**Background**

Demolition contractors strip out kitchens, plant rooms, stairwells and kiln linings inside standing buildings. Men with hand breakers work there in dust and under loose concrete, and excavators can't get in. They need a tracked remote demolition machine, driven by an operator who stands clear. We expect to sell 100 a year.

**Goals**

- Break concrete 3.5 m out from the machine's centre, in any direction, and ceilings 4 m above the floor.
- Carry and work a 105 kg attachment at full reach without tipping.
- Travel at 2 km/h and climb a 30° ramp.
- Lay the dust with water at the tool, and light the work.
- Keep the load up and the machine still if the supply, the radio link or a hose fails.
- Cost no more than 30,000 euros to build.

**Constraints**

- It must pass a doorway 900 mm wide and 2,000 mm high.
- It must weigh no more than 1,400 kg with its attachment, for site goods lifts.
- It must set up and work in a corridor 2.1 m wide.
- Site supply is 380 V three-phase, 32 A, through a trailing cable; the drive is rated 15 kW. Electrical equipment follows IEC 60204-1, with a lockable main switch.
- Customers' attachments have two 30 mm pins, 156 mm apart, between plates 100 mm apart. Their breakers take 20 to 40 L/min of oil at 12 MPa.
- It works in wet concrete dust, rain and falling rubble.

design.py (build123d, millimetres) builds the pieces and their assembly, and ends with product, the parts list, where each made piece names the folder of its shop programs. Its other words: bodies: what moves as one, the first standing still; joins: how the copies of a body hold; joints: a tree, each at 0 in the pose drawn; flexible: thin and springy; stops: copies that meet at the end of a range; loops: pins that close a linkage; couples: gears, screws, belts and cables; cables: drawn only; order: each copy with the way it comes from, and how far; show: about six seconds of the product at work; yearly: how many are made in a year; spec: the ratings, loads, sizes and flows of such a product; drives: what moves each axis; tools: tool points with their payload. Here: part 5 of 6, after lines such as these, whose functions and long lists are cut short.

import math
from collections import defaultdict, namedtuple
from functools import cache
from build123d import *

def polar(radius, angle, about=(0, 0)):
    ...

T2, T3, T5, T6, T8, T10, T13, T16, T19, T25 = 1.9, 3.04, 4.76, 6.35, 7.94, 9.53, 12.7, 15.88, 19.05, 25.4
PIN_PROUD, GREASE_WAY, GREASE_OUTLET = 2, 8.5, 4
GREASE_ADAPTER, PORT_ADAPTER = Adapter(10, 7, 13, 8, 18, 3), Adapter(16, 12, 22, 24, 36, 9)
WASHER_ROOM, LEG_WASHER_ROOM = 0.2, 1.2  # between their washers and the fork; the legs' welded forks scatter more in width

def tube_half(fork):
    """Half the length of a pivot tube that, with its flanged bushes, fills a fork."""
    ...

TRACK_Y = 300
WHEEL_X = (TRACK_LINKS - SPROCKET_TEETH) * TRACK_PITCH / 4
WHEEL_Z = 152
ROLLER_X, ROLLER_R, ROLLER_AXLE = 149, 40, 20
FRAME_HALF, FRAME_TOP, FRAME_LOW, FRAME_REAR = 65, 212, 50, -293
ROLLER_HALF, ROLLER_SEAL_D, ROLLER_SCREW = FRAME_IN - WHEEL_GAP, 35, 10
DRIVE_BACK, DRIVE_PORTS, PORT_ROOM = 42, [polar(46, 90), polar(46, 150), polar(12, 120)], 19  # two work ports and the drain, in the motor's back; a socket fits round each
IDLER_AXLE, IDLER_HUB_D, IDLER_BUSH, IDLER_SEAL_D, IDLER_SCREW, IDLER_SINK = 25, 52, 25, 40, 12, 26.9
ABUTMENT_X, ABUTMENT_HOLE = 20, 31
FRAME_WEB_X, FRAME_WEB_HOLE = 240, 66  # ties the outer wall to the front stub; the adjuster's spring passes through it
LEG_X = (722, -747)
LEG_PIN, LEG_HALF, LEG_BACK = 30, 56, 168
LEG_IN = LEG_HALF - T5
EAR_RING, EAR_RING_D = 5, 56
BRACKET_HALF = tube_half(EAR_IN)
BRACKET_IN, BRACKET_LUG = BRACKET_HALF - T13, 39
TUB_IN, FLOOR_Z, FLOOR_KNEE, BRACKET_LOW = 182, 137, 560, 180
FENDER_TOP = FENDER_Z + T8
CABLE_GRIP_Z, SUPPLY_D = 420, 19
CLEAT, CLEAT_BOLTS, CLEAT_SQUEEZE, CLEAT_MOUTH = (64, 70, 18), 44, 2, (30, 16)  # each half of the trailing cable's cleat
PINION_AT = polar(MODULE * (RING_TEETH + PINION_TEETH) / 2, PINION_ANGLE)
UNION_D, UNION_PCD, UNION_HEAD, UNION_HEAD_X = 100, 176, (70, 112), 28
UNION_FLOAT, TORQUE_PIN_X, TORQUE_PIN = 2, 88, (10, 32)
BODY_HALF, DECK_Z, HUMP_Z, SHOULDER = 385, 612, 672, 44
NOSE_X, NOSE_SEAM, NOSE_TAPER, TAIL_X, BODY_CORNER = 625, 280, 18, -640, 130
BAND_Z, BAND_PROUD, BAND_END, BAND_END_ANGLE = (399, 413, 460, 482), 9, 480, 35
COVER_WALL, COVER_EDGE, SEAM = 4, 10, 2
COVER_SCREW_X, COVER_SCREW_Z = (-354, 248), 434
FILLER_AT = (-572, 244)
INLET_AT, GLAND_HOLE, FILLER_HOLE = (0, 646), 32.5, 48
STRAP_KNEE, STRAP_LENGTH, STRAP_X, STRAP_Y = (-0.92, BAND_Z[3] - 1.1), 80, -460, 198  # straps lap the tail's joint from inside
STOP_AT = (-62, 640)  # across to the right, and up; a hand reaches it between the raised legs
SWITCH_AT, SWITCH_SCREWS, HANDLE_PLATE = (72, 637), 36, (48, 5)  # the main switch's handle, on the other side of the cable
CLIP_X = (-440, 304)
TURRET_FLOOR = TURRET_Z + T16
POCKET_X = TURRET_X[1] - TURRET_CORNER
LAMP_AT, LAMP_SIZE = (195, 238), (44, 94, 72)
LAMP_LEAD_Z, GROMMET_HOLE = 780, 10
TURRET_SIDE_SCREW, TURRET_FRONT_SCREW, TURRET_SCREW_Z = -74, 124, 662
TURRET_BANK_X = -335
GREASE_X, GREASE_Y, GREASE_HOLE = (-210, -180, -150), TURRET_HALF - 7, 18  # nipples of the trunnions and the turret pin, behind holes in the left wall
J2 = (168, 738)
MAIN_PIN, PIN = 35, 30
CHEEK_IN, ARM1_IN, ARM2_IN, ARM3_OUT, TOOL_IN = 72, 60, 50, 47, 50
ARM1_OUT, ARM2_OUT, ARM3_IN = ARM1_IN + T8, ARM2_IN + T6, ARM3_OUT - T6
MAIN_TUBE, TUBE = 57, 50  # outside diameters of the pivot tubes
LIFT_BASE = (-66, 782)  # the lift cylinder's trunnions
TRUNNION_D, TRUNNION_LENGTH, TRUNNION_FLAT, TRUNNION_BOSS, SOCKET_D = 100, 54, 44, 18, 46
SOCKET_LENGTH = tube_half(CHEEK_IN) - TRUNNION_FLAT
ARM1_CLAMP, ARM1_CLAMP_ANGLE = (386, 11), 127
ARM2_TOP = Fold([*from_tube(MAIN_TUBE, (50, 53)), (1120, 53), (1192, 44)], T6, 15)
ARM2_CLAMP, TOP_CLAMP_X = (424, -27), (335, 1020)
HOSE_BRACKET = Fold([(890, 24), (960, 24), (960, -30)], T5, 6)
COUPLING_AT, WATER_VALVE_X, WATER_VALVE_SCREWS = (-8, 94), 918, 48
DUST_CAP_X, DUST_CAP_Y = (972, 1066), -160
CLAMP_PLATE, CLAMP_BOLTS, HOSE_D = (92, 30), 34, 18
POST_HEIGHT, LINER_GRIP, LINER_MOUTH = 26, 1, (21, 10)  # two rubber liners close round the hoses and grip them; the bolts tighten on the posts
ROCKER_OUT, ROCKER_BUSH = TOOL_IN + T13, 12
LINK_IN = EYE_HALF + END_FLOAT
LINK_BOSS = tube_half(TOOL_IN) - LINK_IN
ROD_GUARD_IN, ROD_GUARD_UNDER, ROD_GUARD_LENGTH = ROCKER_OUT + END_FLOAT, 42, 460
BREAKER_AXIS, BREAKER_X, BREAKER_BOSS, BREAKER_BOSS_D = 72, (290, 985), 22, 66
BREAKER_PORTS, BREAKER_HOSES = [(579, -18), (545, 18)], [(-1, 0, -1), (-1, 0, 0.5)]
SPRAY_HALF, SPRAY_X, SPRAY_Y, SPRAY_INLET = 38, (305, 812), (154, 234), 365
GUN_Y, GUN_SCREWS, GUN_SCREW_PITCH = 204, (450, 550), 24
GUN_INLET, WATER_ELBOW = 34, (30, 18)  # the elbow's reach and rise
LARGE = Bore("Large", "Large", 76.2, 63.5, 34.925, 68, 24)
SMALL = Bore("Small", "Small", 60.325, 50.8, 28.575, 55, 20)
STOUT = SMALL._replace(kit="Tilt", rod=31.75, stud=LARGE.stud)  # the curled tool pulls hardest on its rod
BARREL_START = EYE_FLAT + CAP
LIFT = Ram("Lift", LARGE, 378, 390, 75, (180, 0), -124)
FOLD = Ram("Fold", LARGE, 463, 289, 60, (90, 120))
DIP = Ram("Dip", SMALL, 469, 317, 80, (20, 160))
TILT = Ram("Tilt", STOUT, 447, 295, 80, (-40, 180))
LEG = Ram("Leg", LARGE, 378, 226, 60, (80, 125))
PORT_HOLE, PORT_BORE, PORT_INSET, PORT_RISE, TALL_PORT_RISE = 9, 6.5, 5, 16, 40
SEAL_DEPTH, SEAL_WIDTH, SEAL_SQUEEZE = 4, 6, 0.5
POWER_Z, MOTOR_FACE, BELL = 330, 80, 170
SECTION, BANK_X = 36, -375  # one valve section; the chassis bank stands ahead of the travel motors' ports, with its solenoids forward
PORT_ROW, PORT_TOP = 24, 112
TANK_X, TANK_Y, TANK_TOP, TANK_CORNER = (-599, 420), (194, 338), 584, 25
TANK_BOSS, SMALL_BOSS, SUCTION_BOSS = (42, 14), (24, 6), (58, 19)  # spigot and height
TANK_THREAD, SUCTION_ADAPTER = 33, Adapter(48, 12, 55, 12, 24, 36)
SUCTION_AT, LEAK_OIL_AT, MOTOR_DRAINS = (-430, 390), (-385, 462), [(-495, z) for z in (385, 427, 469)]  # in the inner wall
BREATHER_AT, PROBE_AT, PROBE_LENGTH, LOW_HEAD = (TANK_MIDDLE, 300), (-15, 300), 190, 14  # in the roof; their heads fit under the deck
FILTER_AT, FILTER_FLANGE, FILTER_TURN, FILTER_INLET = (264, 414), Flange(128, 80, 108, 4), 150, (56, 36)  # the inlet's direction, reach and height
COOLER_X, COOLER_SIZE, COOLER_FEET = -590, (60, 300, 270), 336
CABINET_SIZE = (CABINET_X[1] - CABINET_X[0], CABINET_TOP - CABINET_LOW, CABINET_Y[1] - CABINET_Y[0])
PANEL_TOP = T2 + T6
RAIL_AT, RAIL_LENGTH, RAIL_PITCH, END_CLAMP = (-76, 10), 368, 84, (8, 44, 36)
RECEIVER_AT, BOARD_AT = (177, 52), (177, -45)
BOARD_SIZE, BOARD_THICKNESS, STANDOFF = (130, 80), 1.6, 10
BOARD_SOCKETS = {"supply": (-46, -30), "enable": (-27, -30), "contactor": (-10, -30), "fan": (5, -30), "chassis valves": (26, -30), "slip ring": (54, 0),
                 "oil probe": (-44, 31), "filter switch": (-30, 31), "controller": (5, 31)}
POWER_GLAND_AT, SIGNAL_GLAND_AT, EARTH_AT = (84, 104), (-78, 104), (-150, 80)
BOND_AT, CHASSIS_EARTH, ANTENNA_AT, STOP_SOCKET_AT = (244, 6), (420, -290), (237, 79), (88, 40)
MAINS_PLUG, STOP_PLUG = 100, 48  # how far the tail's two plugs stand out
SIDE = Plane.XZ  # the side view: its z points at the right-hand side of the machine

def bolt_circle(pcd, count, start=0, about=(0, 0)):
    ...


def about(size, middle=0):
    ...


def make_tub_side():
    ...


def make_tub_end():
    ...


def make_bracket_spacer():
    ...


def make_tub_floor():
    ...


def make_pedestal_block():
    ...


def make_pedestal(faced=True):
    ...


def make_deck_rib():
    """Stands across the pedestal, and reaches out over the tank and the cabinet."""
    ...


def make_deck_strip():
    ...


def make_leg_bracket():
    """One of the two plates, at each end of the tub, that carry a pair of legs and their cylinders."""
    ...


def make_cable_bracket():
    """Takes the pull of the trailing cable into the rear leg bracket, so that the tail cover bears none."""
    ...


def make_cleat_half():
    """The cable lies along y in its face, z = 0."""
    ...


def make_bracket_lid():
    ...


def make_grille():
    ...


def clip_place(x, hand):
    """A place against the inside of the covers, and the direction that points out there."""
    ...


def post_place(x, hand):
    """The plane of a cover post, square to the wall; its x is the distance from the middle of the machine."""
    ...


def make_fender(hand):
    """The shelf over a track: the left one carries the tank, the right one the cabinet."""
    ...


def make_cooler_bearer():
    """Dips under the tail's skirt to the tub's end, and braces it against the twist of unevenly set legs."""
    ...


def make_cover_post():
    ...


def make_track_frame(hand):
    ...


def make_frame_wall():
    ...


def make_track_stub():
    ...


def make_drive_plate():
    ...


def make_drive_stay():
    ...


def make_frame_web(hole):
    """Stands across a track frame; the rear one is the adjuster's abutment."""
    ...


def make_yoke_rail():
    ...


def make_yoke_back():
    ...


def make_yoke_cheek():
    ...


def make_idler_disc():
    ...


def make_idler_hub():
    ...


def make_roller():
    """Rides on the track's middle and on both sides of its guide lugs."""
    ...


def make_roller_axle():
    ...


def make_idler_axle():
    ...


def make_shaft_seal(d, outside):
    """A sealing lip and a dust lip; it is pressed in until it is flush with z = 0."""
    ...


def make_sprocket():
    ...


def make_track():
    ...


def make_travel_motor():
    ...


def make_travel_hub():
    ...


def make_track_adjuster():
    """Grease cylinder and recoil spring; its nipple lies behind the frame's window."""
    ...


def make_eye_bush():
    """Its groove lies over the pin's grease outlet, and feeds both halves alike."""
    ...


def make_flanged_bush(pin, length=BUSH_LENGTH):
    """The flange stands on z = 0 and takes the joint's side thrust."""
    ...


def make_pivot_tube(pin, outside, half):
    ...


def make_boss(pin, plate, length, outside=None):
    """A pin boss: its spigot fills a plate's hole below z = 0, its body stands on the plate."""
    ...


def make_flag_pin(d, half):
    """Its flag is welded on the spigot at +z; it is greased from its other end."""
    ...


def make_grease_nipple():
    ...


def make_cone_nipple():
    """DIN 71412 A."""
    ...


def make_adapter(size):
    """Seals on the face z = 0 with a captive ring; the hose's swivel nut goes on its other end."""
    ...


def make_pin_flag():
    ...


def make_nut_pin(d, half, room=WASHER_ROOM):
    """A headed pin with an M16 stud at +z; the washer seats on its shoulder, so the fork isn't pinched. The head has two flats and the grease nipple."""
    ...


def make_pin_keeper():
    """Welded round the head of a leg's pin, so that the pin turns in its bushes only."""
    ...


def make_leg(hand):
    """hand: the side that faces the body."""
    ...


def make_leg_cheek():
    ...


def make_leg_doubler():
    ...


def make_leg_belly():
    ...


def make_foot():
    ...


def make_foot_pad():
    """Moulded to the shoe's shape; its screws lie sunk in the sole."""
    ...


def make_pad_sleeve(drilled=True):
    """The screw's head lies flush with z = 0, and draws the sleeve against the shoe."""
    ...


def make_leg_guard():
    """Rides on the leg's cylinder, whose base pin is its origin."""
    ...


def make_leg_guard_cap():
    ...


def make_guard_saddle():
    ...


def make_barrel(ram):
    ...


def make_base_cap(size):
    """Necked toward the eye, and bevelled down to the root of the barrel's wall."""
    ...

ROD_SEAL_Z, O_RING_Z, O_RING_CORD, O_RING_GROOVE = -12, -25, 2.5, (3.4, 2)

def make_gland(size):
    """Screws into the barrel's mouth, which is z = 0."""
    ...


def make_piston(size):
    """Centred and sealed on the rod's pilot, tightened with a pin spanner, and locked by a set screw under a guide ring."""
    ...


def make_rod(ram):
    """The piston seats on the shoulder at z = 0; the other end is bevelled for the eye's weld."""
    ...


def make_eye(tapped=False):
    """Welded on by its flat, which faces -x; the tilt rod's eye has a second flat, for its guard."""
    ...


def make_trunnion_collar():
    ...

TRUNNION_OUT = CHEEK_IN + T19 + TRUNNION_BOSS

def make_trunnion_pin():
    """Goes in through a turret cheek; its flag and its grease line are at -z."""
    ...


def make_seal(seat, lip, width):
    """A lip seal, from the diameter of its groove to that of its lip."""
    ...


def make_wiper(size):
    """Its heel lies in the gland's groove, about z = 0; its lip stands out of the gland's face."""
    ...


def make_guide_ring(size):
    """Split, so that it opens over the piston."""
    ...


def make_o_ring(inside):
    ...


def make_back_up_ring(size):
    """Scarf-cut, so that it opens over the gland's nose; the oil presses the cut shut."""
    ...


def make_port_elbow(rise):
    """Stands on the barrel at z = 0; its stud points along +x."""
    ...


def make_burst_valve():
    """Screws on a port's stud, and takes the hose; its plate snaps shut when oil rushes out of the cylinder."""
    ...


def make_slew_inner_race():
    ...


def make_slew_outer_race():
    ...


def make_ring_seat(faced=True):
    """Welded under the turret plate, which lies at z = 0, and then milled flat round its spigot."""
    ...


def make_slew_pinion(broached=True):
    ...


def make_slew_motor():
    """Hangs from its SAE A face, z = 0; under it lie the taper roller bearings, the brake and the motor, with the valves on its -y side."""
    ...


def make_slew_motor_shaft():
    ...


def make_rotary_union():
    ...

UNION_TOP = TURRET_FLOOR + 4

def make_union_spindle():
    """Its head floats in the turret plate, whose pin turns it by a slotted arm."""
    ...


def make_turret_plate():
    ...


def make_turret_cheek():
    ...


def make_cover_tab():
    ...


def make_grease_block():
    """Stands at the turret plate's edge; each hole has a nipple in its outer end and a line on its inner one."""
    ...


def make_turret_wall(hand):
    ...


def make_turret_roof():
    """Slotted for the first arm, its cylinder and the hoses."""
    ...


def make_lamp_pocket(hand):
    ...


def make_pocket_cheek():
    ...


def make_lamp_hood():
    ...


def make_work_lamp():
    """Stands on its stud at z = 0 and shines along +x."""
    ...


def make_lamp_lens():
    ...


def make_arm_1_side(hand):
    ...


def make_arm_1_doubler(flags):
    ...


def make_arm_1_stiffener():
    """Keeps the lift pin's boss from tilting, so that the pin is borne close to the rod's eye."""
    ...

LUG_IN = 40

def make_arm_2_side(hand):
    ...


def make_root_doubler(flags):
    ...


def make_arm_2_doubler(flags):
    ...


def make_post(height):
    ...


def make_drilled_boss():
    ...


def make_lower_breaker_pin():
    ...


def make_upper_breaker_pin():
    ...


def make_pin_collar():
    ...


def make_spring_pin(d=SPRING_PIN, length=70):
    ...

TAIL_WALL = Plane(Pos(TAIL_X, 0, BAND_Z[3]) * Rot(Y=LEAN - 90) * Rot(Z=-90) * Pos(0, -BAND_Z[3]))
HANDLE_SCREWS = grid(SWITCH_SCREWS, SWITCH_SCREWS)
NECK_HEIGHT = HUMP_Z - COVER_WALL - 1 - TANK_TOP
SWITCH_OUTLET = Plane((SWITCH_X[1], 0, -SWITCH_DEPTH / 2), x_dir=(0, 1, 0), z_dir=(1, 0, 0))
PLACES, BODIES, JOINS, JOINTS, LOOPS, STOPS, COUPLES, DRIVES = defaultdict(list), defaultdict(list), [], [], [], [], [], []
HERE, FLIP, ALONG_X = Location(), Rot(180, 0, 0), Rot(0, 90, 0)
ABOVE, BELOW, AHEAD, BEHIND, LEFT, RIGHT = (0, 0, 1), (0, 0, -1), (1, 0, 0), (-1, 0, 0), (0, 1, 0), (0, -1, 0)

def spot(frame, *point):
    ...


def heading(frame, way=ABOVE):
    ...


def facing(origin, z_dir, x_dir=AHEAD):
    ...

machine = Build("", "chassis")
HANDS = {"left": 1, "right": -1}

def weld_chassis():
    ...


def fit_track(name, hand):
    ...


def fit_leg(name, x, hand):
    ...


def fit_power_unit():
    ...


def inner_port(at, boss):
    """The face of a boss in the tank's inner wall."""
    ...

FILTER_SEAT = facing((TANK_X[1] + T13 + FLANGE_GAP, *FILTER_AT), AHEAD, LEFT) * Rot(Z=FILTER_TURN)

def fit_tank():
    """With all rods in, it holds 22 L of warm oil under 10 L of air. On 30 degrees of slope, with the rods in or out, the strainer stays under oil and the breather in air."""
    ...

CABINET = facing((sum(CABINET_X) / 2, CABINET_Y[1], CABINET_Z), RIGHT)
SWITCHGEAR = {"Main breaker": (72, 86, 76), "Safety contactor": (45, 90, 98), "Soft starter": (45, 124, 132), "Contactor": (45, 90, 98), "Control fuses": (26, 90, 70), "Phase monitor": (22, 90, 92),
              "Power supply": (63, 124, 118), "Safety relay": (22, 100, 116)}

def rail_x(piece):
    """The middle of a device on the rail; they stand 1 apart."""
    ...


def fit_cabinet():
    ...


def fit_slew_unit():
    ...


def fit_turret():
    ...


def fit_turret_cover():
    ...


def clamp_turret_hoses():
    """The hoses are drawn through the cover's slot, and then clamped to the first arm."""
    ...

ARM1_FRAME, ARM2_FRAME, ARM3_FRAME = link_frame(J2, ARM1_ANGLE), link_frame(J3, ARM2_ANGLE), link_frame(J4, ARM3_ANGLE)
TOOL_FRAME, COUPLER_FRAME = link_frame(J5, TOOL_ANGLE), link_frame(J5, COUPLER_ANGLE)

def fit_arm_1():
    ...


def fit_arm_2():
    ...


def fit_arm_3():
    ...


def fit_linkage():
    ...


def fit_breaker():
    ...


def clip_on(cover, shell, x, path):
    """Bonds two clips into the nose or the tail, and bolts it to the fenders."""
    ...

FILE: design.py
CABLE_GRIP = facing((LEG_X[1] - BRACKET_HALF - T8 - CLEAT[2], 0, CABLE_GRIP_Z), BEHIND, RIGHT)
MAINS_SEAT = CABINET * facing((-CABINET_SIZE[0] / 2, *POWER_GLAND_AT), BEHIND, LEFT)
STOP_SEAT = CABINET * facing((-CABINET_SIZE[0] / 2, *STOP_SOCKET_AT), BEHIND, LEFT)
SWITCH_SEAT = TAIL_WALL.location * Pos(*SWITCH_AT, -COVER_WALL)


def fit_tail():
    """In service it lifts off with the turret slewed aside, once its two plugs are drawn and the cleat and the filler cap are off."""
    tail = machine.aside("tail")
    top = tail.put("Tail cover")
    skirt = tail.put("Tail skirt", way=BELOW, glue=top)
    for hand in (1, -1):
        for at, angle in (clip_place(STRAP_X, hand), ((TAIL_X + COVER_WALL, hand * STRAP_Y), 180)):
            place = Pos(*at) * Rot(Z=angle)
            tail.put("Tail strap", place, path=[heading(place, (-40, 0, 0)), (0, 0, -300)], glue=[top, skirt])
    inlet, stop, switch = (TAIL_WALL.location * Pos(*at) for at in (INLET_AT, STOP_AT, SWITCH_AT))
    tail.put("Stop button", stop)
    tail.put("Stop button nut", stop * Pos(Z=-COVER_WALL) * FLIP, path=[heading(stop, (0, 0, -30)), (0, 0, -400)])
    isolator = tail.aside("main switch", SWITCH_SEAT)
    isolator.put("Main switch")
    isolator.put("Cable gland", SWITCH_OUTLET.location)
    tail.take(isolator, path=[heading(switch, (0, -100, 0)), (100, 0, 0), (0, 0, -350)])
    tail.put("Switch handle", switch)
    tail.screw("Button screw M4x16", switch * Pos(Z=HANDLE_PLATE[1]), HANDLE_SCREWS)
    tail.put("Cable gland", inlet)
    machine.put("Mains plug", MAINS_SEAT, path=[(-20, 0, 0), (0, -300, 0)])
    machine.put("Stop plug", STOP_SEAT, travel=150)
    clip_on(tail, skirt, CLIP_X[0], [(-17, 0, 40), (0, 0, 90), (17, 0, 0), (0, 0, 700)])
    machine.put("Filler cap", Pos(*FILLER_AT, TANK_TOP + NECK_HEIGHT))
    for turn in (FLIP, HERE):
        machine.put("Cleat half", CABLE_GRIP * turn, BEHIND)
    machine.screw("Bolt M8x45", CABLE_GRIP * Pos(Z=CLEAT[2]), [(x, 0) for x in about(CLEAT_BOLTS)])


def fit_body_covers():
    machine.body = "chassis"
    nose = machine.aside("nose")
    clip_on(nose, nose.put("Nose cover"), CLIP_X[1], [(0, 0, 338), (0, -900, 0)])
    for name, hand in HANDS.items():
        machine.put(f"{name.title()} side cover", way=(0, hand, 0), travel=500)
        for x in COVER_SCREW_X:
            seat = post_place(x, hand) * Pos(BODY_HALF + BAND_PROUD, COVER_SCREW_Z) * ALONG_X
            machine.put("Washer M8", seat)
            machine.screw("Button screw M8x16", seat * Pos(Z=1.6))


JACKS = {}
LEGS = {f"{end} {side} leg": (x, hand) for end, x in zip(("front", "rear"), LEG_X) for side, hand in HANDS.items()}
weld_chassis()
for side_name, side_hand in HANDS.items():
    fit_track(side_name, side_hand)
fit_power_unit()
fit_tank()
fit_cabinet()
fit_slew_unit()
for leg_name, leg_place in LEGS.items():
    fit_leg(leg_name, *leg_place)
fit_tail()
fit_turret()
fit_arm_1()
fit_arm_2()
fit_arm_3()
fit_linkage()
fit_breaker()
fit_body_covers()
fit_turret_cover()
clamp_turret_hoses()


# ======== Hoses and cables

CABLES = []
HOSE, SPRING_GUARD, SHEATH = "black rubber", "zinc steel", "#202124 plastic"


def on(body, *points, frame=HERE):
    """Points of a run that move with a body; a pair is a point and the direction there."""
    return [[body, spot(frame, *p[0]), heading(frame, p[1])] if len(p) == 2 else [body, spot(frame, *p)] for p in points]


def side_view(body, y, *points):
    return on(body, *((p[0], p[2] if len(p) > 2 else y, p[1]) for p in points))


def run(d, finish, *stretches):
    """One hose or cable; where no direction is given, it follows the arc through the point and its neighbours."""
    through = [point for stretch in stretches for point in stretch]
    at = [Vector(point[1]) for point in through]
    chords = [(b - a) / (b - a).length ** 2 for a, b in zip(at, at[1:])]
    ways = [Vector(point[2]) if len(point) > 2 else before + after for point, before, after in zip(through, chords[:1] + chords, chords + chords[-1:])]
    CABLES.append({"d": d, "finish": finish, "through": [[*point[:2], [round(v, 4) for v in way.normalized()]] for point, way in zip(through, ways)]})


def work_port(body, row, y):
    """A work port of the valve bank on the chassis or on the turret; row 1 is the front one."""
    x, z = (BANK_X, FLOOR_Z) if body == "chassis" else (TURRET_BANK_X, TURRET_FLOOR)
    return on(body, ((x + row * PORT_ROW, y, z + PORT_TOP), ABOVE))


def hose_end(seat, reach, inward=True):
    """Where a hose or lead of the chassis meets a fitting that stands so far out of its seat."""
    return on("chassis", ((0, 0, reach), BELOW if inward else ABOVE), frame=seat)


def lay_power_hoses():
    """Tank, pump, valves, cooler, and through the filter back into the tank."""
    pump, top, front = MOTOR_FACE - BELL - 195, FLOOR_Z + 100, BANK_X + 48
    cooler = COOLER_X + COOLER_SIZE[0] / 2
    run(46, HOSE, hose_end(inner_port(SUCTION_AT, SUCTION_BOSS), SUCTION_ADAPTER.reach, False), on("chassis", ((pump, 18, 350), AHEAD)))
    run(20, HOSE, on("chassis", ((pump, -32, 350), BEHIND), (-362, -66, 336), ((BANK_X, -140, top), BELOW)))
    run(8, HOSE, on("chassis", ((pump + 5, 0, 416), BEHIND), (-330, -22, 347), (-278, -134, 294), ((front, -140, 218), BEHIND)))
    run(12, HOSE, on("chassis", ((pump, 24, 386), BEHIND), (-371, 72, 440)), hose_end(inner_port(LEAK_OIL_AT, TANK_BOSS), 30))
    # The arm's load signal goes through the union's third passage to the chassis bank, and from there to the pump.
    run(8, HOSE, on("turret", ((TURRET_BANK_X + 48, -104, 668), AHEAD), (-150, -62, 668), ((-24, -56, 672), AHEAD), ((8, -44, UNION_TOP), BELOW)))
    run(8, HOSE, on("chassis", ((-UNION_D / 2, 0, 505), BEHIND), (-150, -25, 500), (-233, -106, 421), (-250, -158, 272), ((front, -140, 200), BEHIND)))
    run(20, HOSE, on("chassis", ((BANK_X, 140, top), ABOVE), (-379, 136, 357), (-417, 128, 473), ((cooler, 128, 570), BEHIND)))
    lane = [((x, -166, 440), AHEAD) for x in (-330, 380)]
    run(20, HOSE, on("chassis", ((cooler, -128, 560), AHEAD), *lane, (490, -75, 488), (488, 54, 504)), hose_end(FILTER_SEAT * Pos(Z=FILTER_INLET[1]) * ALONG_X, FILTER_INLET[0]))
    for hand in (1, -1):  # pressure and return, to the rotary union and on to the arm's valves
        run(20, HOSE, on("chassis", ((front, hand * 140, 170), AHEAD), (-122, hand * 120, 275), (-110, hand * 114, 450), ((*polar(UNION_D / 2, hand * 135), 505), (1, -hand, 0))))
        run(20, HOSE, on("turret", ((42, hand * 38, UNION_TOP), ABOVE), ((42, hand * 102, 703), (0, hand, 0)), ((-50, hand * 190, 703), BEHIND), ((TURRET_BANK_X + 48, hand * 104, 703), BEHIND)))


def lay_grease_lines():
    """From the block at the turret's edge to the right and left trunnion and to the turret pin."""
    (x, z), reach = LIFT_BASE, TRUNNION_OUT + T5 + GREASE_ADAPTER.reach
    ways = ([*(((-245, y, TURRET_FLOOR + 8), RIGHT) for y in (110, -50)), (-197, -124, 656), (-129, -147, 683), (-73, -171, 765), ((x, -reach, z), LEFT)],
            [(-138, 191, 685), (-92, 196, 725), ((x, reach, z), RIGHT)],
            [(-103, 170, 659), (96, 197, 669), (156, 162, 721), ((J2[0], CHEEK_IN + T19 + PIN_PROUD + GREASE_ADAPTER.reach, J2[1]), RIGHT)])
    for start, way in zip(GREASE_X, ways):
        run(6, HOSE, on("turret", ((start, GREASE_Y - T19 - GREASE_ADAPTER.reach, TURRET_SCREW_Z), RIGHT), *way))


def lay_chassis_hoses():
    """To the travel motors, the slew motor and the legs."""
    for row, z, way in ((1, 462, [(-358, 3, 368), (-311, 42, 446)]), (-1, 490, [(-396, 9, 397), (-324, 48, 477)])):
        run(12, HOSE, work_port("chassis", row, 0), on("chassis", *way, ((PINION_AT[0] - 30, PINION_AT[1] - 58, z), AHEAD)))
    # The case and brake of each motor drain to the tank through a hose of their own.
    left, slew, right = (hose_end(inner_port(at, SMALL_BOSS), PORT_ADAPTER.reach) for at in MOTOR_DRAINS)
    run(10, HOSE, on("chassis", ((PINION_AT[0] - 43, PINION_AT[1], 425), BEHIND), (-319, 105, 421), (-440, 71, 422)), slew)
    drains = {1: on("chassis", (-464, 87, 181), (-496, 67, 335)) + left, -1: on("chassis", (-468, -74, 188), (-497, -4, 311), (-498, 56, 431)) + right}
    for hand, drain in drains.items():
        a, b, leak = (((x - WHEEL_X, hand * (TRACK_Y - FRAME_HALF - DRIVE_BACK - PORT_ADAPTER.reach), z + WHEEL_Z), (0, -hand, 0)) for x, z in DRIVE_PORTS)
        run(10, HOSE, on("chassis", leak), drain)
        for row, port, way in ((-1, a, [(-495, 55, 216), (-510, 92, 345)]), (1, b, [(-505, 75, 207), (-475, 89, 347), (-372, 110, 322)])):
            run(12, HOSE, on("chassis", port, *((x, hand * y, z) for x, y, z in way), ((BANK_X + row * PORT_ROW, 3 * hand * SECTION, FLOOR_Z + PORT_TOP), BELOW)))
    for name, (x, hand) in LEGS.items():
        for row, port in zip((1, -1), JACKS[name].ports):
            lane, z = x + math.copysign(18, port[1][0] - x), 272 - math.copysign(9, x * row)
            if x > 0:
                way = [(-236, 87, 292)] if row > 0 else [(-374, 73, 300), (-227, 142, 266)]
                way += [*((along, 168, 204 - 9 * row) for along in (-150, -60, 200, 440, 500)), (580, 126, 230 - 8 * row), (654, 73, z - 16)]
            else:
                way = [(BANK_X + row * PORT_ROW - 52, SECTION - 4, 314 + 10 * row), (-600, 40, z + 14), (-685, 48, z)]
            way += [(lane + 0.3 * (x - lane), 102, z + 4), (lane, 167, 315)]
            rise = on(port[0], ((BARREL_START, -56, -22), AHEAD), frame=JACKS[name].frame) if row < 0 else []
            run(12, HOSE, work_port("chassis", row, hand * SECTION * (2 if x > 0 else 1)), on("chassis", *((px, hand * y, pz) for px, y, pz in way)), rise, [port])


def out_of_turret(row, section, y, z=870):
    """From the arm's valves, side by side under the roof, and out of its slot."""
    port, rise, lane = work_port("turret", row, section * SECTION), 68 - 10 * row, math.copysign(85, y) + 19 * section
    x, start, top = port[0][1]
    return port + on("turret", ((x + rise, start + 0.15 * (lane - start), top + rise), (1, (lane - start) / 220, 0)), (-135, lane, top + rise), (LIFT_BASE[0], (lane + y) / 2, z - 14), (0, y, z))


def over_elbow(hand, slot):
    """Through one way of the clamps on the first and second arm. The loop between them bows outward, and still has slack with the elbow straightened."""
    loop = {-1: [(-112, 1118, 93), (-150, 1228, 104), (-88, 1334, 103), (40, 1363, 91)],
            0: [(-95, 1139, 100), (-125, 1235, 129), (-66, 1320, 121), (45, 1342, 96)],
            1: [(-82, 1157, 110), (-103, 1239, 149), (-55, 1306, 136), (47, 1319, 94)]}[slot]
    first = ARM1_FRAME * Pos(*ARM1_CLAMP, -hand * (ARM1_OUT + POST_HEIGHT / 2)) * Rot(Z=ARM1_CLAMP_ANGLE - 90)
    second = ARM2_FRAME * Pos(*ARM2_CLAMP, -hand * (ARM2_OUT + POST_HEIGHT / 2))
    clamped = [((x, -slot * CLAMP_BOLTS, 0), AHEAD) for x in about(CLAMP_PLATE[1])]
    free = [(x, hand * y, z) for x, z, y in loop]
    return on("first arm", *clamped, frame=first) + on("first arm", *free[:2]) + on("second arm", *free[2:]) + on("second arm", *clamped, frame=second)


COIL_TIES = (125, 185, 305, 435)  # cable ties round the coil of water tube, in degrees


def on_coil(turn, angle):
    return (190 + polar(178 - 4 * turn, angle)[0], -118 - 11 * (turn + (angle - 90) / 360), 1310 + polar(126 - 4 * turn, angle)[1])


def lay_arm_hoses():
    loops = {-1: [(150, 878), (208, 950), (142, 1022), (50, 1028)], 0: [(200, 876), (305, 950), (250, 1040), (90, 1056)], 1: [(220, 862), (325, 965), (250, 1076), (100, 1092)]}
    lift, fold, dip, tilt = (JACKS[name].ports for name in ("lift", "fold", "dip", "tilt"))
    bracket_x, top = HOSE_BRACKET.path[1][0], ARM2_TOP.path[1][1] + T6 / 2 + POST_HEIGHT / 2

    def up_the_arm(hand, slot):
        y, loop = hand * (104 + 19 * slot), loops[slot]
        return side_view("turret", y, *loop[:2]) + side_view("first arm", y, loop[2], (*loop[3], hand * 84)) + over_elbow(hand, slot)

    for hand, row in ((-1, 1), (1, -1)):
        z = -hand * COUPLING_AT[1]
        run(HOSE_D, HOSE, out_of_turret(row, 0, hand * 85), up_the_arm(hand, -1), on("second arm", (680, -2, 0.82 * z), ((bracket_x - 32, COUPLING_AT[0], z), AHEAD), frame=ARM2_FRAME))
        drop = [(520, -48, 86), (590, -96, 74)] if hand < 0 else [(590, -44, -84), (770, -70, -112)]
        run(HOSE_D, HOSE, out_of_turret(row, -1, hand * 104, 852), up_the_arm(hand, 0), on("second arm", *drop, frame=ARM2_FRAME), [dip[hand > 0]])
        arch = [(1010, 1485), (1090, 1560), (1200, 1572), (1292, 1480, -42)] if hand < 0 else [(1010, 1495), (1080, 1572), (1160, 1555, 50), (1215, 1425, 76), (1330, 1262, 72)]
        union = on("first arm", *(((x, hand * 90, z), (-1, 0, 1)) for x, z in ((-56, 1016), (-66, 1026))))
        run(HOSE_D + 2, "zinc steel", union)
        run(HOSE_D, HOSE, out_of_turret(row, 1, hand * 85, 892), on("turret", ((72, hand * 85, 892), AHEAD), ((130, hand * 85, 950), ABOVE)), on("first arm", ((72, hand * 85, 1008), BEHIND)),
            side_view("first arm", hand * 85, (-12, 998)), union, side_view("first arm", hand * 101, (-118, 1082), (-238, 1240)),
            side_view("second arm", hand * 98, (-205, 1350), (-70, 1412, hand * 55), (70, 1402, hand * 24)), on("second arm", *(((x, top, -hand * CLAMP_BOLTS / 2), AHEAD) for middle in TOP_CLAMP_X for x in about(CLAMP_PLATE[1], middle)), frame=ARM2_FRAME),
            side_view("second arm", hand * 20, *arch[:2]), side_view("third arm", hand * 12, *arch[2:]), [tilt[hand > 0]])
    run(14, HOSE, work_port("turret", 1, -2 * SECTION), on("turret", (-262, -56, 793), (-196, -18, 786), (-160, 0, 850), (-200, 0, 935), ((-162, 42, 996), (1, 0.6, 0)), (-106, 56, 935),
                                                          (-134, 34, 820), (-146, 44, 725)), [lift[0]])
    body, end, way = lift[1]
    ferrule = on(body, *((tuple(Vector(end) - Vector(way) * back), way) for back in (55, 0)))
    run(14, HOSE, work_port("turret", -1, -2 * SECTION), on("turret", ((-322, -100, 792), (1, -0.7, 0)), (-230, -106, 776), (-125, -58, 738), (-30, -56, 750), (2, -56, 830), (-20, -52, 895), (-92, -52, 930)), ferrule[:1], [lift[1]])
    run(18, "zinc steel", ferrule)
    run(14, HOSE, out_of_turret(1, 2, 124), on("turret", (190, 124, 866), (278, 126, 925)), on("first arm", (270, 56, 1000), (244, 2, 935)), [fold[0]])
    run(14, HOSE, out_of_turret(-1, 2, 124, 888), on("turret", (150, 146, 880), (265, 156, 850)), on("first arm", (332, 98, 892), (264, 62, 964), (204, 34, 1040)), [fold[1]])

    # The breaker's hoses, in spring guards
    guarded = ([("second arm", (1135, -102, 1338)), ("third arm", (1300, -104, 1255), (1465, -106, 1120), (1580, -108, 950)), ("tool", (1625, -128, 770), (1598, -128, 600), (1490, -120, 520), (1350, -140, 545))],
               [("second arm", (1120, 116, 1352)), ("third arm", (1246, 220, 1255), (1370, 368, 1025), (1452, 470, 760)), ("tool", (1410, 405, 585), (1262, 190, 570))])
    for hand, loop, (x, z), way in zip((1, -1), guarded, BREAKER_PORTS[::-1], BREAKER_HOSES[::-1]):
        run(20, SPRING_GUARD, on("second arm", ((bracket_x + 154, COUPLING_AT[0], hand * COUPLING_AT[1]), AHEAD), frame=ARM2_FRAME), *(on(*stretch) for stretch in loop),
            on("tool", ((76, 0, 62), BEHIND), frame=TOOL_FRAME * facing((x, 0, z), RIGHT, way)))

    # Water for the dust spray: the feed tube hangs coiled on the arm until it is connected
    valve = ARM2_FRAME * Pos(WATER_VALVE_X, HOSE_BRACKET.path[1][1] + T5 / 2 + 22, COUPLING_AT[1])
    coil = [on_coil(turn, a) for turn in range(3) for a in range(90, 450, 60)]
    run(10, "clear", on("second arm", ((-50, 0, 0), BEHIND), frame=valve), on("second arm", (600, -96, 1406), (400, -108, 1422), *coil, (190, -151, 1428)))
    for a in COIL_TIES:
        across = Vector(polar(1, a)[0], 0, polar(1, a)[1])
        ring = [Vector(on_coil(1, a)) + across * out + Vector(0, 1.6 * y, 0) for out, y in bolt_circle(28, 6)]
        run(2, "white plastic", on("second arm", *map(tuple, ring + ring[:1])))
    run(10, "clear", on("second arm", ((50, 0, 0), AHEAD), frame=valve), side_view("second arm", -104, (1040, 1408)), side_view("third arm", -115, (1220, 1375), (1400, 1295), (1530, 1160), (1582, 950, -128)),
        side_view("tool", -100, (1606, 720, -104), (1655, 520), (1625, 440, -90)), on("tool", ((SPRAY_INLET - WATER_ELBOW[0], GUN_Y, GUN_INLET + WATER_ELBOW[1]), AHEAD), frame=TOOL_FRAME))
    y, z = COUPLING_AT  # one dust cap hangs straight from the coupling, the other over a loop of its tether
    for x, tether in zip(DUST_CAP_X, ([((bracket_x + 20, y - 12, z), RIGHT)], [((bracket_x + 20, y + 12, z), (0.4, 1, 0.4)), (1030, 36, z + 24), (1060, 18, z + 28), (1058, -30, z + 22)])):
        run(3, "#e0262c plastic", on("second arm", *tether, ((x, DUST_CAP_Y, z), RIGHT), frame=ARM2_FRAME))


def terminal(piece, edge, across=0, depth=40):
    """A terminal on the upper (edge 1) or lower face of a device on the rail."""
    return (rail_x(piece) + across, RAIL_AT[1] + edge * SWITCHGEAR[piece][1] / 2, PANEL_TOP + depth)


def board_socket(name):
    x, y = BOARD_SOCKETS[name]
    return (BOARD_AT[0] + x, BOARD_AT[1] + y, PANEL_TOP + STANDOFF + BOARD_THICKNESS + 4)


def link_terminals(d, finish, edge, start, end):
    """A wire in an arch between two terminals on the same side of the rail."""
    crest = RAIL_AT[1] + edge * 90
    run(d, finish, on("chassis", (start, (0, edge, 0)), ((start[0] + end[0]) / 2, crest, (start[2] + end[2]) / 2), (end, (0, -edge, 0)), frame=CABINET))

def lay_cables():
    half, sheath_end = CABINET_SIZE[0] / 2, rail_x("Contactor") + 65

    def inside(*points):
        return on("chassis", *points, frame=CABINET)

    def gland(end, at, outward, offset=(0, 0)):
        points = [((end * x, at[0] + offset[0], at[1] + offset[1]), (end * outward, 0, 0)) for x in (half - 13, half + 32)]
        return inside(*points[::outward])

    def from_board(name, offset):
        x, y, z = board_socket(name)
        lane = [((x - 32, (y + SIGNAL_GLAND_AT[0]) / 2 - 4, SIGNAL_GLAND_AT[1] + offset[1] - 4), (-1, -0.3, 0.1)), ((30, SIGNAL_GLAND_AT[0] + offset[0], SIGNAL_GLAND_AT[1] + offset[1]), BEHIND)]
        return inside(((x, y, z), ABOVE), ((x, y, 78), ABOVE), *lane) + gland(-1, SIGNAL_GLAND_AT, 1, offset)

    inlet = TAIL_WALL.location * Pos(*INLET_AT)
    gripped = on("chassis", *(((0, y, 0), LEFT) for y in about(CLEAT[1])), frame=CABLE_GRIP)
    run(SUPPLY_D, HOSE, on("chassis", (-1290, 255, 10), (-1130, 240, 10), (-975, 125, 10), (-885, 40, 30), (-842, 0, 150)), gripped, on("chassis", (-782, 0, 604)),
        on("chassis", ((0, 0, 33), BELOW), ((0, 0, -14), BELOW), frame=inlet))
    run(SUPPLY_D, HOSE, on("chassis", *(((0, 0, z), ABOVE) for z in (-14, 32)), frame=SWITCH_SEAT * SWITCH_OUTLET.location), on("chassis", (-511, -301, 566)), hose_end(MAINS_SEAT, MAINS_PLUG))
    run(18, SHEATH, inside(((sheath_end, *POWER_GLAND_AT), AHEAD)), gland(1, POWER_GLAND_AT, 1), on("chassis", ((MOTOR_FACE + 270, -210, 530), (0, 1, -0.15)), ((MOTOR_FACE + 270, -75, 516), LEFT)))
    for k, colour in zip((-1, 0, 1), ("brown plastic", "black plastic", "grey plastic")):
        run(4.5, colour, inside(((13 - half, POWER_GLAND_AT[0], POWER_GLAND_AT[1] + 5 * k), AHEAD), ((rail_x("Main breaker") + 17 * k, 82, 70), BELOW), (terminal("Main breaker", 1, 17 * k), RIGHT)))
        for edge, pair in ((-1, ("Main breaker", "Safety contactor")), (1, ("Safety contactor", "Soft starter")), (-1, ("Soft starter", "Contactor"))):
            link_terminals(4.5, colour, edge, *(terminal(piece, edge, 14 * k, 36 + 8 * k) for piece in pair))
        run(4.5, colour, inside((terminal("Contactor", 1, 14 * k, 44), LEFT), (rail_x("Contactor") + 14 * k + 14, 94, 80), ((sheath_end, POWER_GLAND_AT[0], POWER_GLAND_AT[1] - 5 * k), AHEAD)))
        link_terminals(4.5, colour, -1, terminal("Main breaker", -1, 17 * k, 12 + 5 * k), terminal("Control fuses", -1, 8 * k, 12 + 5 * k))
        link_terminals(3, colour, 1, terminal("Control fuses", 1, 8 * k, 16 + 5 * k), terminal("Phase monitor", 1, 6 * k, 16 + 5 * k))
        link_terminals(3, colour, 1, terminal("Control fuses", 1, 8 * k, 32 + 5 * k), terminal("Power supply", 1, 12 * k, 32 + 5 * k))
    for x, way in ((13 - half, AHEAD), (sheath_end, BEHIND)):
        run(4.5, "#7fb428 plastic", inside(((x, POWER_GLAND_AT[0] + 5, POWER_GLAND_AT[1]), way), ((EARTH_AT[0], EARTH_AT[1] + 20, 75), BELOW), ((*EARTH_AT, PANEL_TOP + 20), BELOW)))
    run(4.5, "#7fb428 plastic", inside(((*BOND_AT, PANEL_TOP + 20), ABOVE), (236, -30, 96)), gland(1, SIGNAL_GLAND_AT, 1, (7, 2)), on("chassis", (385, -299, 418), ((*CHASSIS_EARTH, FENDER_TOP + 20), BELOW)))
    for piece, socket, d in (("Power supply", "supply", 7), ("Safety relay", "enable", 5), ("Contactor", "contactor", 5)):
        (x, y, z), start = board_socket(socket), terminal(piece, -1, 0, 64)
        run(d, SHEATH, inside((start, RIGHT), (start[0] + 28, -84 - d, 74), ((start[0] + 28 + x) / 2 + 4, (y - 84) / 2, 78), ((x, y, 46), BELOW), ((x, y, z), BELOW)))
    control = [(-1, ("Power supply", -22, 76), ("Soft starter", 14, 76)),  # the starter's 24 V
               (-1, ("Power supply", 22, 24), ("Safety relay", 0, 24)),  # the relay's 24 V
               (1, ("Safety contactor", 0, 62), ("Soft starter", -14, 62)),  # run command, through the make contacts of both contactors
               (1, ("Contactor", 0, 62), ("Soft starter", 14, 62)),
               (1, ("Soft starter", 0, 86), ("Phase monitor", -5, 58)),  # the starter's trip contact and the monitor's, in the stop loop
               (1, ("Phase monitor", 5, 50), ("Safety relay", 0, 50)),
               (-1, ("Safety contactor", 0, 60), ("Safety relay", -6, 54)),  # its coil, on the relay's second output, and its mirror contact
               (-1, ("Contactor", 14, 54), ("Safety relay", 6, 44))]  # its mirror contact
    for edge, *ends in control:
        link_terminals(5, SHEATH, edge, *(terminal(piece, edge, across, depth) for piece, across, depth in ends))
    # The receiver's two stop relays, one in each channel, and its start relay in the reset loop
    run(7, SHEATH, inside((terminal("Safety relay", 1, 0, 30), LEFT), ((rail_x("Safety relay") + 32, 108, 36), AHEAD), ((RECEIVER_AT[0] - 36, RECEIVER_AT[1] + 35, 34), RIGHT)))
    x, y, z = board_socket("controller")
    run(7, SHEATH, inside(((x, y, z), ABOVE), ((x, y, 58), ABOVE), ((x, (y + RECEIVER_AT[1]) / 2, 90), LEFT), ((x, RECEIVER_AT[1], PANEL_TOP + 48), BELOW)))
    run(3, SHEATH, inside(((ANTENNA_AT[0], CABINET_SIZE[1] / 2 - 10, ANTENNA_AT[1]), RIGHT), ((ANTENNA_AT[0] - 15, RECEIVER_AT[1] + 18, PANEL_TOP + 48), BELOW)))

    cores = bolt_circle(12.5, 5)
    run(7, SHEATH, from_board("chassis valves", cores[0]), on("chassis", (-408, -236, 442), (-374, -172, 350), (-311, -125, 293), ((BANK_X + 80, -3 * SECTION, FLOOR_Z + 84), BELOW)))
    run(6, SHEATH, from_board("fan", cores[1]), on("chassis", (-476, -282, 425), (-453, -134, 393), ((COOLER_X + 66, -112, 436), BEHIND)))
    run(5, SHEATH, from_board("oil probe", cores[2]), on("chassis", (-395, -256, 404), (-376, -126, 525), ((-410, TANK_Y[0] - 10, TANK_TOP + 4), LEFT),
        *(((x, TANK_Y[1] - 11, TANK_TOP + 4), AHEAD) for x in (-350, -80)), ((PROBE_AT[0] - 10, PROBE_AT[1], TANK_TOP + SMALL_BOSS[1] + 9), AHEAD)))
    x, y, z = board_socket("filter switch")
    run(5, SHEATH, inside(((x, y, z), ABOVE), ((x, y, 70), ABOVE), (x + 50, -60, 104)), gland(1, SIGNAL_GLAND_AT, 1, (-7, 0)),
        on("chassis", (380, -250, 410), (496, -109, 473), (512, 60, 510), (485, 267, 536)), hose_end(FILTER_SEAT * Pos(Z=FILTER_INLET[1]) * SIDE.location, FILTER_INLET[0]))
    run(6, SHEATH, inside((terminal("Safety relay", 1, 0, 72), LEFT), *(((x, 106, 66), BEHIND) for x in (40, -130)), (-196, 101, 40)), on("chassis", ((0, 0, -10), ABOVE), frame=STOP_SEAT))
    run(6, SHEATH, hose_end(STOP_SEAT, STOP_PLUG, False), on("chassis", (-439, -200, 566), (-462, -110, 586), (-490, 20, 588), (-560, 63, 628)),
        on("chassis", ((*STOP_AT, -30), ABOVE), frame=TAIL_WALL.location))
    run(5, SHEATH, inside((terminal("Soft starter", -1, 0, 80), RIGHT), ((-50, -92, 104), (1, -0.1, 0.5)), ((20, -90, 124), AHEAD), ((150, -88, 124), AHEAD)), gland(1, SIGNAL_GLAND_AT, 1, (0, 6)),
        on("chassis", (320, -258, 416), (326, -180, 478), ((MOTOR_FACE + 245, -75, 490), LEFT)))
    x, y, z = board_socket("slip ring")
    run(9, SHEATH, inside(((x, y, z), ABOVE), (x - 4, y - 18, 76)), gland(1, SIGNAL_GLAND_AT, 1, (0, -3)), on("chassis", (306, -262, 406), (298, -180, 482), (195, -105, 520), (110, -92, 521), ((*polar(UNION_D / 2, -45), 515), (-1, 1, 0))))

    def from_slip_ring(hand, x):
        return on("turret", ((x, hand * 14, UNION_TOP), ABOVE), ((x + 16, hand * 80, 678), (0.2, hand, 0)))

    run(7, SHEATH, from_slip_ring(1, 16), on("turret", (0, 150, 672), (-250, 168, 700), (-400, 140, 775), ((TURRET_BANK_X - 80, 2 * SECTION, TURRET_FLOOR + 84), BELOW)))
    for hand in (1, -1):
        run(6, SHEATH, from_slip_ring(hand, 54), on("turret", (84, hand * 190, 742), ((POCKET_X - 6, hand * LAMP_AT[1], LAMP_LEAD_Z), AHEAD), ((LAMP_AT[0] - 6, hand * LAMP_AT[1], LAMP_LEAD_Z), AHEAD)))
    # The water valve's lead runs in spiral wrap beside the hoses
    loop = [(220, 866), (325, 965), (250, 1076), (100, 1092, -84)]
    wrapped = (on("turret", ((-20, -123, 790), (0.3, 0, 1)), (50, -123, 862)) + side_view("turret", -123, *loop[:2]) + side_view("first arm", -123, *loop[2:]) + over_elbow(-1, 1)
               + on("second arm", (600, -42, 76), (740, -14, 104), ((800, 20, 108), (1, 1, 0)), frame=ARM2_FRAME))
    run(HOSE_D, HOSE, wrapped)
    run(6, SHEATH, from_slip_ring(-1, 16), on("turret", (8, -128, 690), (-28, -128, 740)), wrapped,
        on("second arm", (828, 70, 100), ((WATER_VALVE_X - 48, HOSE_BRACKET.path[1][1] + T5 / 2 + 70, COUPLING_AT[1]), AHEAD), frame=ARM2_FRAME))


lay_power_hoses()
lay_grease_lines()
lay_chassis_hoses()
lay_arm_hoses()
lay_cables()


# ======== Materials, finishes and threads

S355, S235, C45, ALLOY, BRONZE = "structural steel S355", "mild steel S235", "steel C45", "alloy steel 42CrMo4", "phosphor bronze"
COVER_PLASTIC = "PC-ABS"
YELLOW, BLACK, GREY, ZINC = "#f4b410 paint", "#17191c paint", "#c9cbc8 paint", "zinc steel"
COARSE = {3: 0.5, 4: 0.7, 5: 0.8, 6: 1, 8: 1.25, 10: 1.5, 12: 1.75, 16: 2}


def made(folder, material, finish, threads=None):
    return {"folder": folder, "material": material, "finish": finish, **({"threads": threads} if threads else {})}


def bought(name, finish, material=None, grams=None, threads=None):
    return {key: value for key, value in dict(bought=name, finish=finish, material=material, grams=grams, threads=threads).items() if value}


def tapped(d, start, end, at=((0, 0),), plane=Plane.XY, pitch=None, male=False):
    return [{"male": male, "d": d, "pitch": pitch or COARSE[d], "from": spot(plane.location, *p, start), "to": spot(plane.location, *p, end)} for p in at]


def stud(d, start, end, pitch=None):
    return tapped(d, start, end, pitch=pitch, male=True)


def copies(piece, part):
    return [place * part for place in PLACES[piece]]


if __name__ == "__main__":
    assembly = Compound(children=[
        *copies("Tub floor", make_tub_floor()),  # Tub floor
        *copies("Tub side", make_tub_side()),  # Tub side
        *copies("Tub end", make_tub_end()),  # Tub end
        *copies("Bracket spacer", make_bracket_spacer()),  # Bracket spacer
        *copies("Pedestal block", make_pedestal_block()),  # Pedestal block
        *copies("Pedestal", make_pedestal()),  # Pedestal
        *copies("Deck rib", make_deck_rib()),  # Deck rib
        *copies("Deck strip", make_deck_strip()),  # Deck strip
        *copies("Leg bracket", make_leg_bracket()),  # Leg bracket
        *copies("Cable bracket", make_cable_bracket()),  # Cable bracket
        *copies("Cleat half", make_cleat_half()),  # Cleat half
        *copies("Bracket lid", make_bracket_lid()),  # Bracket lid
        *copies("Grille", make_grille()),  # Grille
        *copies("Left fender", make_fender(1)),  # Left fender
        *copies("Right fender", make_fender(-1)),  # Right fender
        *copies("Cooler bearer", make_cooler_bearer()),  # Cooler bearer
        *copies("Cover post", make_cover_post()),  # Cover post
        *copies("Left track frame", make_track_frame(1)),  # Left track frame
        *copies("Right track frame", make_track_frame(-1)),  # Right track frame
        *copies("Frame wall", make_frame_wall()),  # Frame wall
        *copies("Track stub", make_track_stub()),  # Track stub
        *copies("Drive plate", make_drive_plate()),  # Drive plate
        *copies("Drive stay", make_drive_stay()),  # Drive stay
        *copies("Abutment", make_frame_web(ABUTMENT_HOLE)),  # Abutment
        *copies("Frame web", make_frame_web(FRAME_WEB_HOLE)),  # Frame web
        *copies("Yoke rail", make_yoke_rail()),  # Yoke rail
        *copies("Yoke back", make_yoke_back()),  # Yoke back
        *copies("Yoke cheek", make_yoke_cheek()),  # Yoke cheek
        *copies("Idler disc", make_idler_disc()),  # Idler disc
        *copies("Idler hub", make_idler_hub()),  # Idler hub
        *copies("Idler axle", make_idler_axle()),  # Idler axle
        *copies("Track roller", make_roller()),  # Track roller
        *copies("Roller axle", make_roller_axle()),  # Roller axle
        *copies("Sprocket", make_sprocket()),  # Sprocket
        *copies("Rubber track", make_track()),  # Rubber track
        *copies("Travel motor", make_travel_motor()),  # Travel motor
        *copies("Travel motor hub", make_travel_hub()),  # Travel motor hub
        *copies("Port adapter", make_adapter(PORT_ADAPTER)),  # Port adapter
        *copies("Track adjuster", make_track_adjuster()),  # Track adjuster
        *copies("Bush 20", make_flanged_bush(ROLLER_AXLE)),  # Bush 20
        *copies("Bush 25", make_flanged_bush(IDLER_AXLE, IDLER_BUSH)),  # Bush 25
        *copies("Shaft seal 20", make_shaft_seal(ROLLER_AXLE, ROLLER_SEAL_D)),  # Shaft seal 20
        *copies("Shaft seal 25", make_shaft_seal(IDLER_AXLE, IDLER_SEAL_D)),  # Shaft seal 25
        *copies("Bush 30", make_flanged_bush(PIN)),  # Bush 30
        *copies("Bush 35", make_flanged_bush(MAIN_PIN)),  # Bush 35
        *copies("Short bush", make_flanged_bush(PIN, LINK_BOSS)),  # Short bush
        *copies("Eye bush", make_eye_bush()),  # Eye bush
        *copies("Leg pivot tube", make_pivot_tube(LEG_PIN, TUBE, BRACKET_HALF)),  # Leg pivot tube
        *copies("First arm tube", make_pivot_tube(MAIN_PIN, MAIN_TUBE, tube_half(CHEEK_IN))),  # First arm tube
        *copies("Second arm tube", make_pivot_tube(MAIN_PIN, MAIN_TUBE, tube_half(ARM1_IN))),  # Second arm tube
        *copies("Link boss", make_pivot_tube(PIN, TUBE, LINK_BOSS / 2)),  # Link boss
        *copies("Pivot tube", make_pivot_tube(PIN, TUBE, tube_half(TOOL_IN))),  # Pivot tube
        *copies("Anchor boss", make_boss(LEG_PIN, T13, BRACKET_IN - LINK_IN)),  # Anchor boss
        *copies("Leg rod boss", make_boss(LEG_PIN, T5, LEG_IN - LINK_IN)),  # Leg rod boss
        *copies("Leg ear boss", make_boss(LEG_PIN, T5 + T6, EAR_RING, EAR_RING_D)),  # Leg ear boss
        *copies("Turret pivot boss", make_boss(MAIN_PIN, T19, 0)),  # Turret pivot boss
        *copies("Trunnion boss", make_boss(PIN, T19, TRUNNION_BOSS)),  # Trunnion boss
        *copies("First arm fork boss", make_boss(MAIN_PIN, 2 * T8, 0)),  # First arm fork boss
        *copies("First arm cylinder boss", make_boss(PIN, 2 * T8 + T16, ARM1_IN - T16 - LINK_IN)),  # First arm cylinder boss
        *copies("First arm lug boss", make_boss(PIN, T13, LUG_IN - LINK_IN)),  # First arm lug boss
        *copies("Second arm fork boss", make_boss(PIN, T6 + T10, 0)),  # Second arm fork boss
        *copies("Fold rod boss", make_boss(PIN, 2 * T6 + T16, ARM2_IN - T16 - LINK_IN)),  # Fold rod boss
        *copies("Second arm cylinder boss", make_boss(PIN, T6, ARM2_IN - LINK_IN)),  # Second arm cylinder boss
        *copies("Third arm cylinder boss", make_boss(PIN, T6, ARM3_IN - LINK_IN)),  # Third arm cylinder boss
        *copies("Breaker boss", make_boss(PIN, T13, BREAKER_BOSS, BREAKER_BOSS_D)),  # Breaker boss
        *copies("Leg rod pin", make_flag_pin(LEG_PIN, LEG_HALF)),  # Leg rod pin
        *copies("Turret pin", make_flag_pin(MAIN_PIN, CHEEK_IN + T19)),  # Turret pin
        *copies("Lift rod pin", make_flag_pin(PIN, ARM1_OUT + T8)),  # Lift rod pin
        *copies("Fold base pin", make_flag_pin(PIN, LUG_IN + T13)),  # Fold base pin
        *copies("Elbow pin", make_flag_pin(MAIN_PIN, ARM1_OUT + T8)),  # Elbow pin
        *copies("Fold rod pin", make_flag_pin(PIN, ARM2_OUT + T6)),  # Fold rod pin
        *copies("Second arm cylinder pin", make_flag_pin(PIN, ARM2_OUT)),  # Second arm cylinder pin
        *copies("Wrist pin", make_flag_pin(PIN, ARM2_OUT + T10)),  # Wrist pin
        *copies("Third arm cylinder pin", make_flag_pin(PIN, ARM3_OUT)),  # Third arm cylinder pin
        *copies("Coupler pin", make_flag_pin(PIN, TOOL_IN + T10)),  # Coupler pin
        *copies("Grease nipple", make_grease_nipple()),  # Grease nipple
        *copies("Cone nipple", make_cone_nipple()),  # Cone nipple
        *copies("Grease adapter", make_adapter(GREASE_ADAPTER)),  # Grease adapter
        *copies("Pin flag", make_pin_flag()),  # Pin flag
        *copies("Leg anchor pin", make_nut_pin(LEG_PIN, BRACKET_HALF, LEG_WASHER_ROOM)),  # Leg anchor pin
        *copies("Leg pivot pin", make_nut_pin(LEG_PIN, LEG_HALF + EAR_RING, LEG_WASHER_ROOM)),  # Leg pivot pin
        *copies("Anchor keeper", make_pin_keeper()),  # Anchor keeper
        *copies("Pivot keeper", make_pin_keeper()),  # Pivot keeper
        *copies("Rocker pin", make_nut_pin(PIN, ROCKER_OUT)),  # Rocker pin
        *copies("Knuckle pin", make_nut_pin(PIN, ROD_GUARD_IN + T3)),  # Knuckle pin
        *copies("Drilled breaker boss", make_drilled_boss()),  # Drilled breaker boss
        *copies("Upper breaker pin", make_upper_breaker_pin()),  # Upper breaker pin
        *copies("Lower breaker pin", make_lower_breaker_pin()),  # Lower breaker pin
        *copies("Pin collar", make_pin_collar()),  # Pin collar
        *copies("Spring pin", make_spring_pin()),  # Spring pin
        *copies("Left-hand leg", make_leg(1)),  # Left-hand leg
        *copies("Right-hand leg", make_leg(-1)),  # Right-hand leg
        *copies("Leg cheek", make_leg_cheek()),  # Leg cheek
        *copies("Leg doubler", make_leg_doubler()),  # Leg doubler
        *copies("Leg belly", make_leg_belly()),  # Leg belly
        *copies("Foot", make_foot()),  # Foot
        *copies("Foot pad", make_foot_pad()),  # Foot pad
        *copies("Pad sleeve", make_pad_sleeve()),  # Pad sleeve
        *copies("Leg guard", make_leg_guard()),  # Leg guard
        *copies("Leg guard cap", make_leg_guard_cap()),  # Leg guard cap
        *copies("Guard saddle", make_guard_saddle()),  # Guard saddle
        *copies("Lift barrel", make_barrel(LIFT)),  # Lift barrel
        *copies("Lift rod", make_rod(LIFT)),  # Lift rod
        *copies("Fold barrel", make_barrel(FOLD)),  # Fold barrel
        *copies("Fold rod", make_rod(FOLD)),  # Fold rod
        *copies("Dip barrel", make_barrel(DIP)),  # Dip barrel
        *copies("Dip rod", make_rod(DIP)),  # Dip rod
        *copies("Tilt barrel", make_barrel(TILT)),  # Tilt barrel
        *copies("Tilt rod", make_rod(TILT)),  # Tilt rod
        *copies("Leg barrel", make_barrel(LEG)),  # Leg barrel
        *copies("Leg rod", make_rod(LEG)),  # Leg rod
        *copies("Large base cap", make_base_cap(LARGE)),  # Large base cap
        *copies("Large gland", make_gland(LARGE)),  # Large gland
        *copies("Large piston", make_piston(LARGE)),  # Large piston
        *copies("Large piston seal", make_seal(LARGE.bore - 2 * SEAL_DEPTH, LARGE.bore + 2 * SEAL_SQUEEZE, SEAL_WIDTH - 0.6)),  # Large piston seal
        *copies("Large piston O-ring", make_o_ring(LARGE.stud)),  # Large piston O-ring
        *copies("Large guide ring", make_guide_ring(LARGE)),  # Large guide ring
        *copies("Large rod seal", make_seal(LARGE.rod + 2 * SEAL_DEPTH, LARGE.rod - 2 * SEAL_SQUEEZE, SEAL_WIDTH - 0.6)),  # Large rod seal
        *copies("Large wiper", make_wiper(LARGE)),  # Large wiper
        *copies("Large gland O-ring", make_o_ring(LARGE.bore - 2 * O_RING_GROOVE[1])),  # Large gland O-ring
        *copies("Large back-up ring", make_back_up_ring(LARGE)),  # Large back-up ring
        *copies("Small base cap", make_base_cap(SMALL)),  # Small base cap
        *copies("Small gland", make_gland(SMALL)),  # Small gland
        *copies("Small piston", make_piston(SMALL)),  # Small piston
        *copies("Small piston seal", make_seal(SMALL.bore - 2 * SEAL_DEPTH, SMALL.bore + 2 * SEAL_SQUEEZE, SEAL_WIDTH - 0.6)),  # Small piston seal
        *copies("Small piston O-ring", make_o_ring(SMALL.stud)),  # Small piston O-ring
        *copies("Small guide ring", make_guide_ring(SMALL)),  # Small guide ring
        *copies("Small rod seal", make_seal(SMALL.rod + 2 * SEAL_DEPTH, SMALL.rod - 2 * SEAL_SQUEEZE, SEAL_WIDTH - 0.6)),  # Small rod seal
        *copies("Small wiper", make_wiper(SMALL)),  # Small wiper
        *copies("Small gland O-ring", make_o_ring(SMALL.bore - 2 * O_RING_GROOVE[1])),  # Small gland O-ring
        *copies("Small back-up ring", make_back_up_ring(SMALL)),  # Small back-up ring
        *copies("Tilt gland", make_gland(STOUT)),  # Tilt gland
        *copies("Tilt piston", make_piston(STOUT)),  # Tilt piston
        *copies("Tilt piston O-ring", make_o_ring(STOUT.stud)),  # Tilt piston O-ring
        *copies("Tilt rod seal", make_seal(STOUT.rod + 2 * SEAL_DEPTH, STOUT.rod - 2 * SEAL_SQUEEZE, SEAL_WIDTH - 0.6)),  # Tilt rod seal
        *copies("Tilt wiper", make_wiper(STOUT)),  # Tilt wiper
        *copies("Trunnion collar", make_trunnion_collar()),  # Trunnion collar
        *copies("Trunnion socket", make_pivot_tube(PIN, SOCKET_D, SOCKET_LENGTH / 2)),  # Trunnion socket
        *copies("Trunnion pin", make_trunnion_pin()),  # Trunnion pin
        *copies("Screw post", make_post(TRUNNION_BOSS)),  # Screw post
        *copies("Cylinder eye", make_eye()),  # Cylinder eye
        *copies("Tilt rod eye", make_eye(tapped=True)),  # Tilt rod eye
        *copies("Port elbow", make_port_elbow(PORT_RISE)),  # Port elbow
        *copies("Tall port elbow", make_port_elbow(TALL_PORT_RISE)),  # Tall port elbow
        *copies("Burst valve", make_burst_valve()),  # Burst valve
        *copies("Slew inner race", make_slew_inner_race()),  # Slew inner race
        *copies("Slew outer race", make_slew_outer_race()),  # Slew outer race
        *copies("Slew pinion", make_slew_pinion()),  # Slew pinion
        *copies("Slew motor", make_slew_motor()),  # Slew motor
        *copies("Slew motor shaft", make_slew_motor_shaft()),  # Slew motor shaft
        *copies("Rotary union", make_rotary_union()),  # Rotary union
        *copies("Union spindle", make_union_spindle()),  # Union spindle
        *copies("Turret plate", make_turret_plate()),  # Turret plate
        *copies("Ring seat", make_ring_seat()),  # Ring seat
        *copies("Torque pin", make_spring_pin(*TORQUE_PIN)),  # Torque pin
        *copies("Turret cheek", make_turret_cheek()),  # Turret cheek
        *copies("Cover tab", make_cover_tab()),  # Cover tab
        *copies("Grease block", make_grease_block()),  # Grease block
        *copies("Turret roof", make_turret_roof()),  # Turret roof
        *copies("Left turret wall", make_turret_wall(1)),  # Left turret wall
        *copies("Left lamp pocket", make_lamp_pocket(1)),  # Left lamp pocket
        *copies("Right turret wall", make_turret_wall(-1)),  # Right turret wall
        *copies("Right lamp pocket", make_lamp_pocket(-1)),  # Right lamp pocket
        *copies("Pocket cheek", make_pocket_cheek()),  # Pocket cheek
        *copies("Lamp hood", make_lamp_hood()),  # Lamp hood
        *copies("Work lamp", make_work_lamp()),  # Work lamp
        *copies("Lamp lens", make_lamp_lens()),  # Lamp lens
        *copies("First arm left side", make_arm_1_side(-1)),  # First arm left side
        *copies("First arm right side", make_arm_1_side(1)),  # First arm right side
        *copies("First arm left doubler", make_arm_1_doubler(flags=True)),  # First arm left doubler
        *copies("First arm right doubler", make_arm_1_doubler(flags=False)),  # First arm right doubler
        *copies("First arm stiffener", make_arm_1_stiffener()),  # First arm stiffener
        *copies("Second arm left side", make_arm_2_side(-1)),  # Second arm left side
        *copies("Second arm right side", make_arm_2_side(1)),  # Second arm right side
        *copies("Second arm left doubler", make_arm_2_doubler(flags=True)),  # Second arm left doubler
        *copies("Second arm right doubler", make_arm_2_doubler(flags=False)),  # Second arm right doubler
        *copies("Left root doubler", make_root_doubler(flags=True)),  # Left root doubler
        *copies("Right root doubler", make_root_doubler(flags=False)),  # Right root doubler
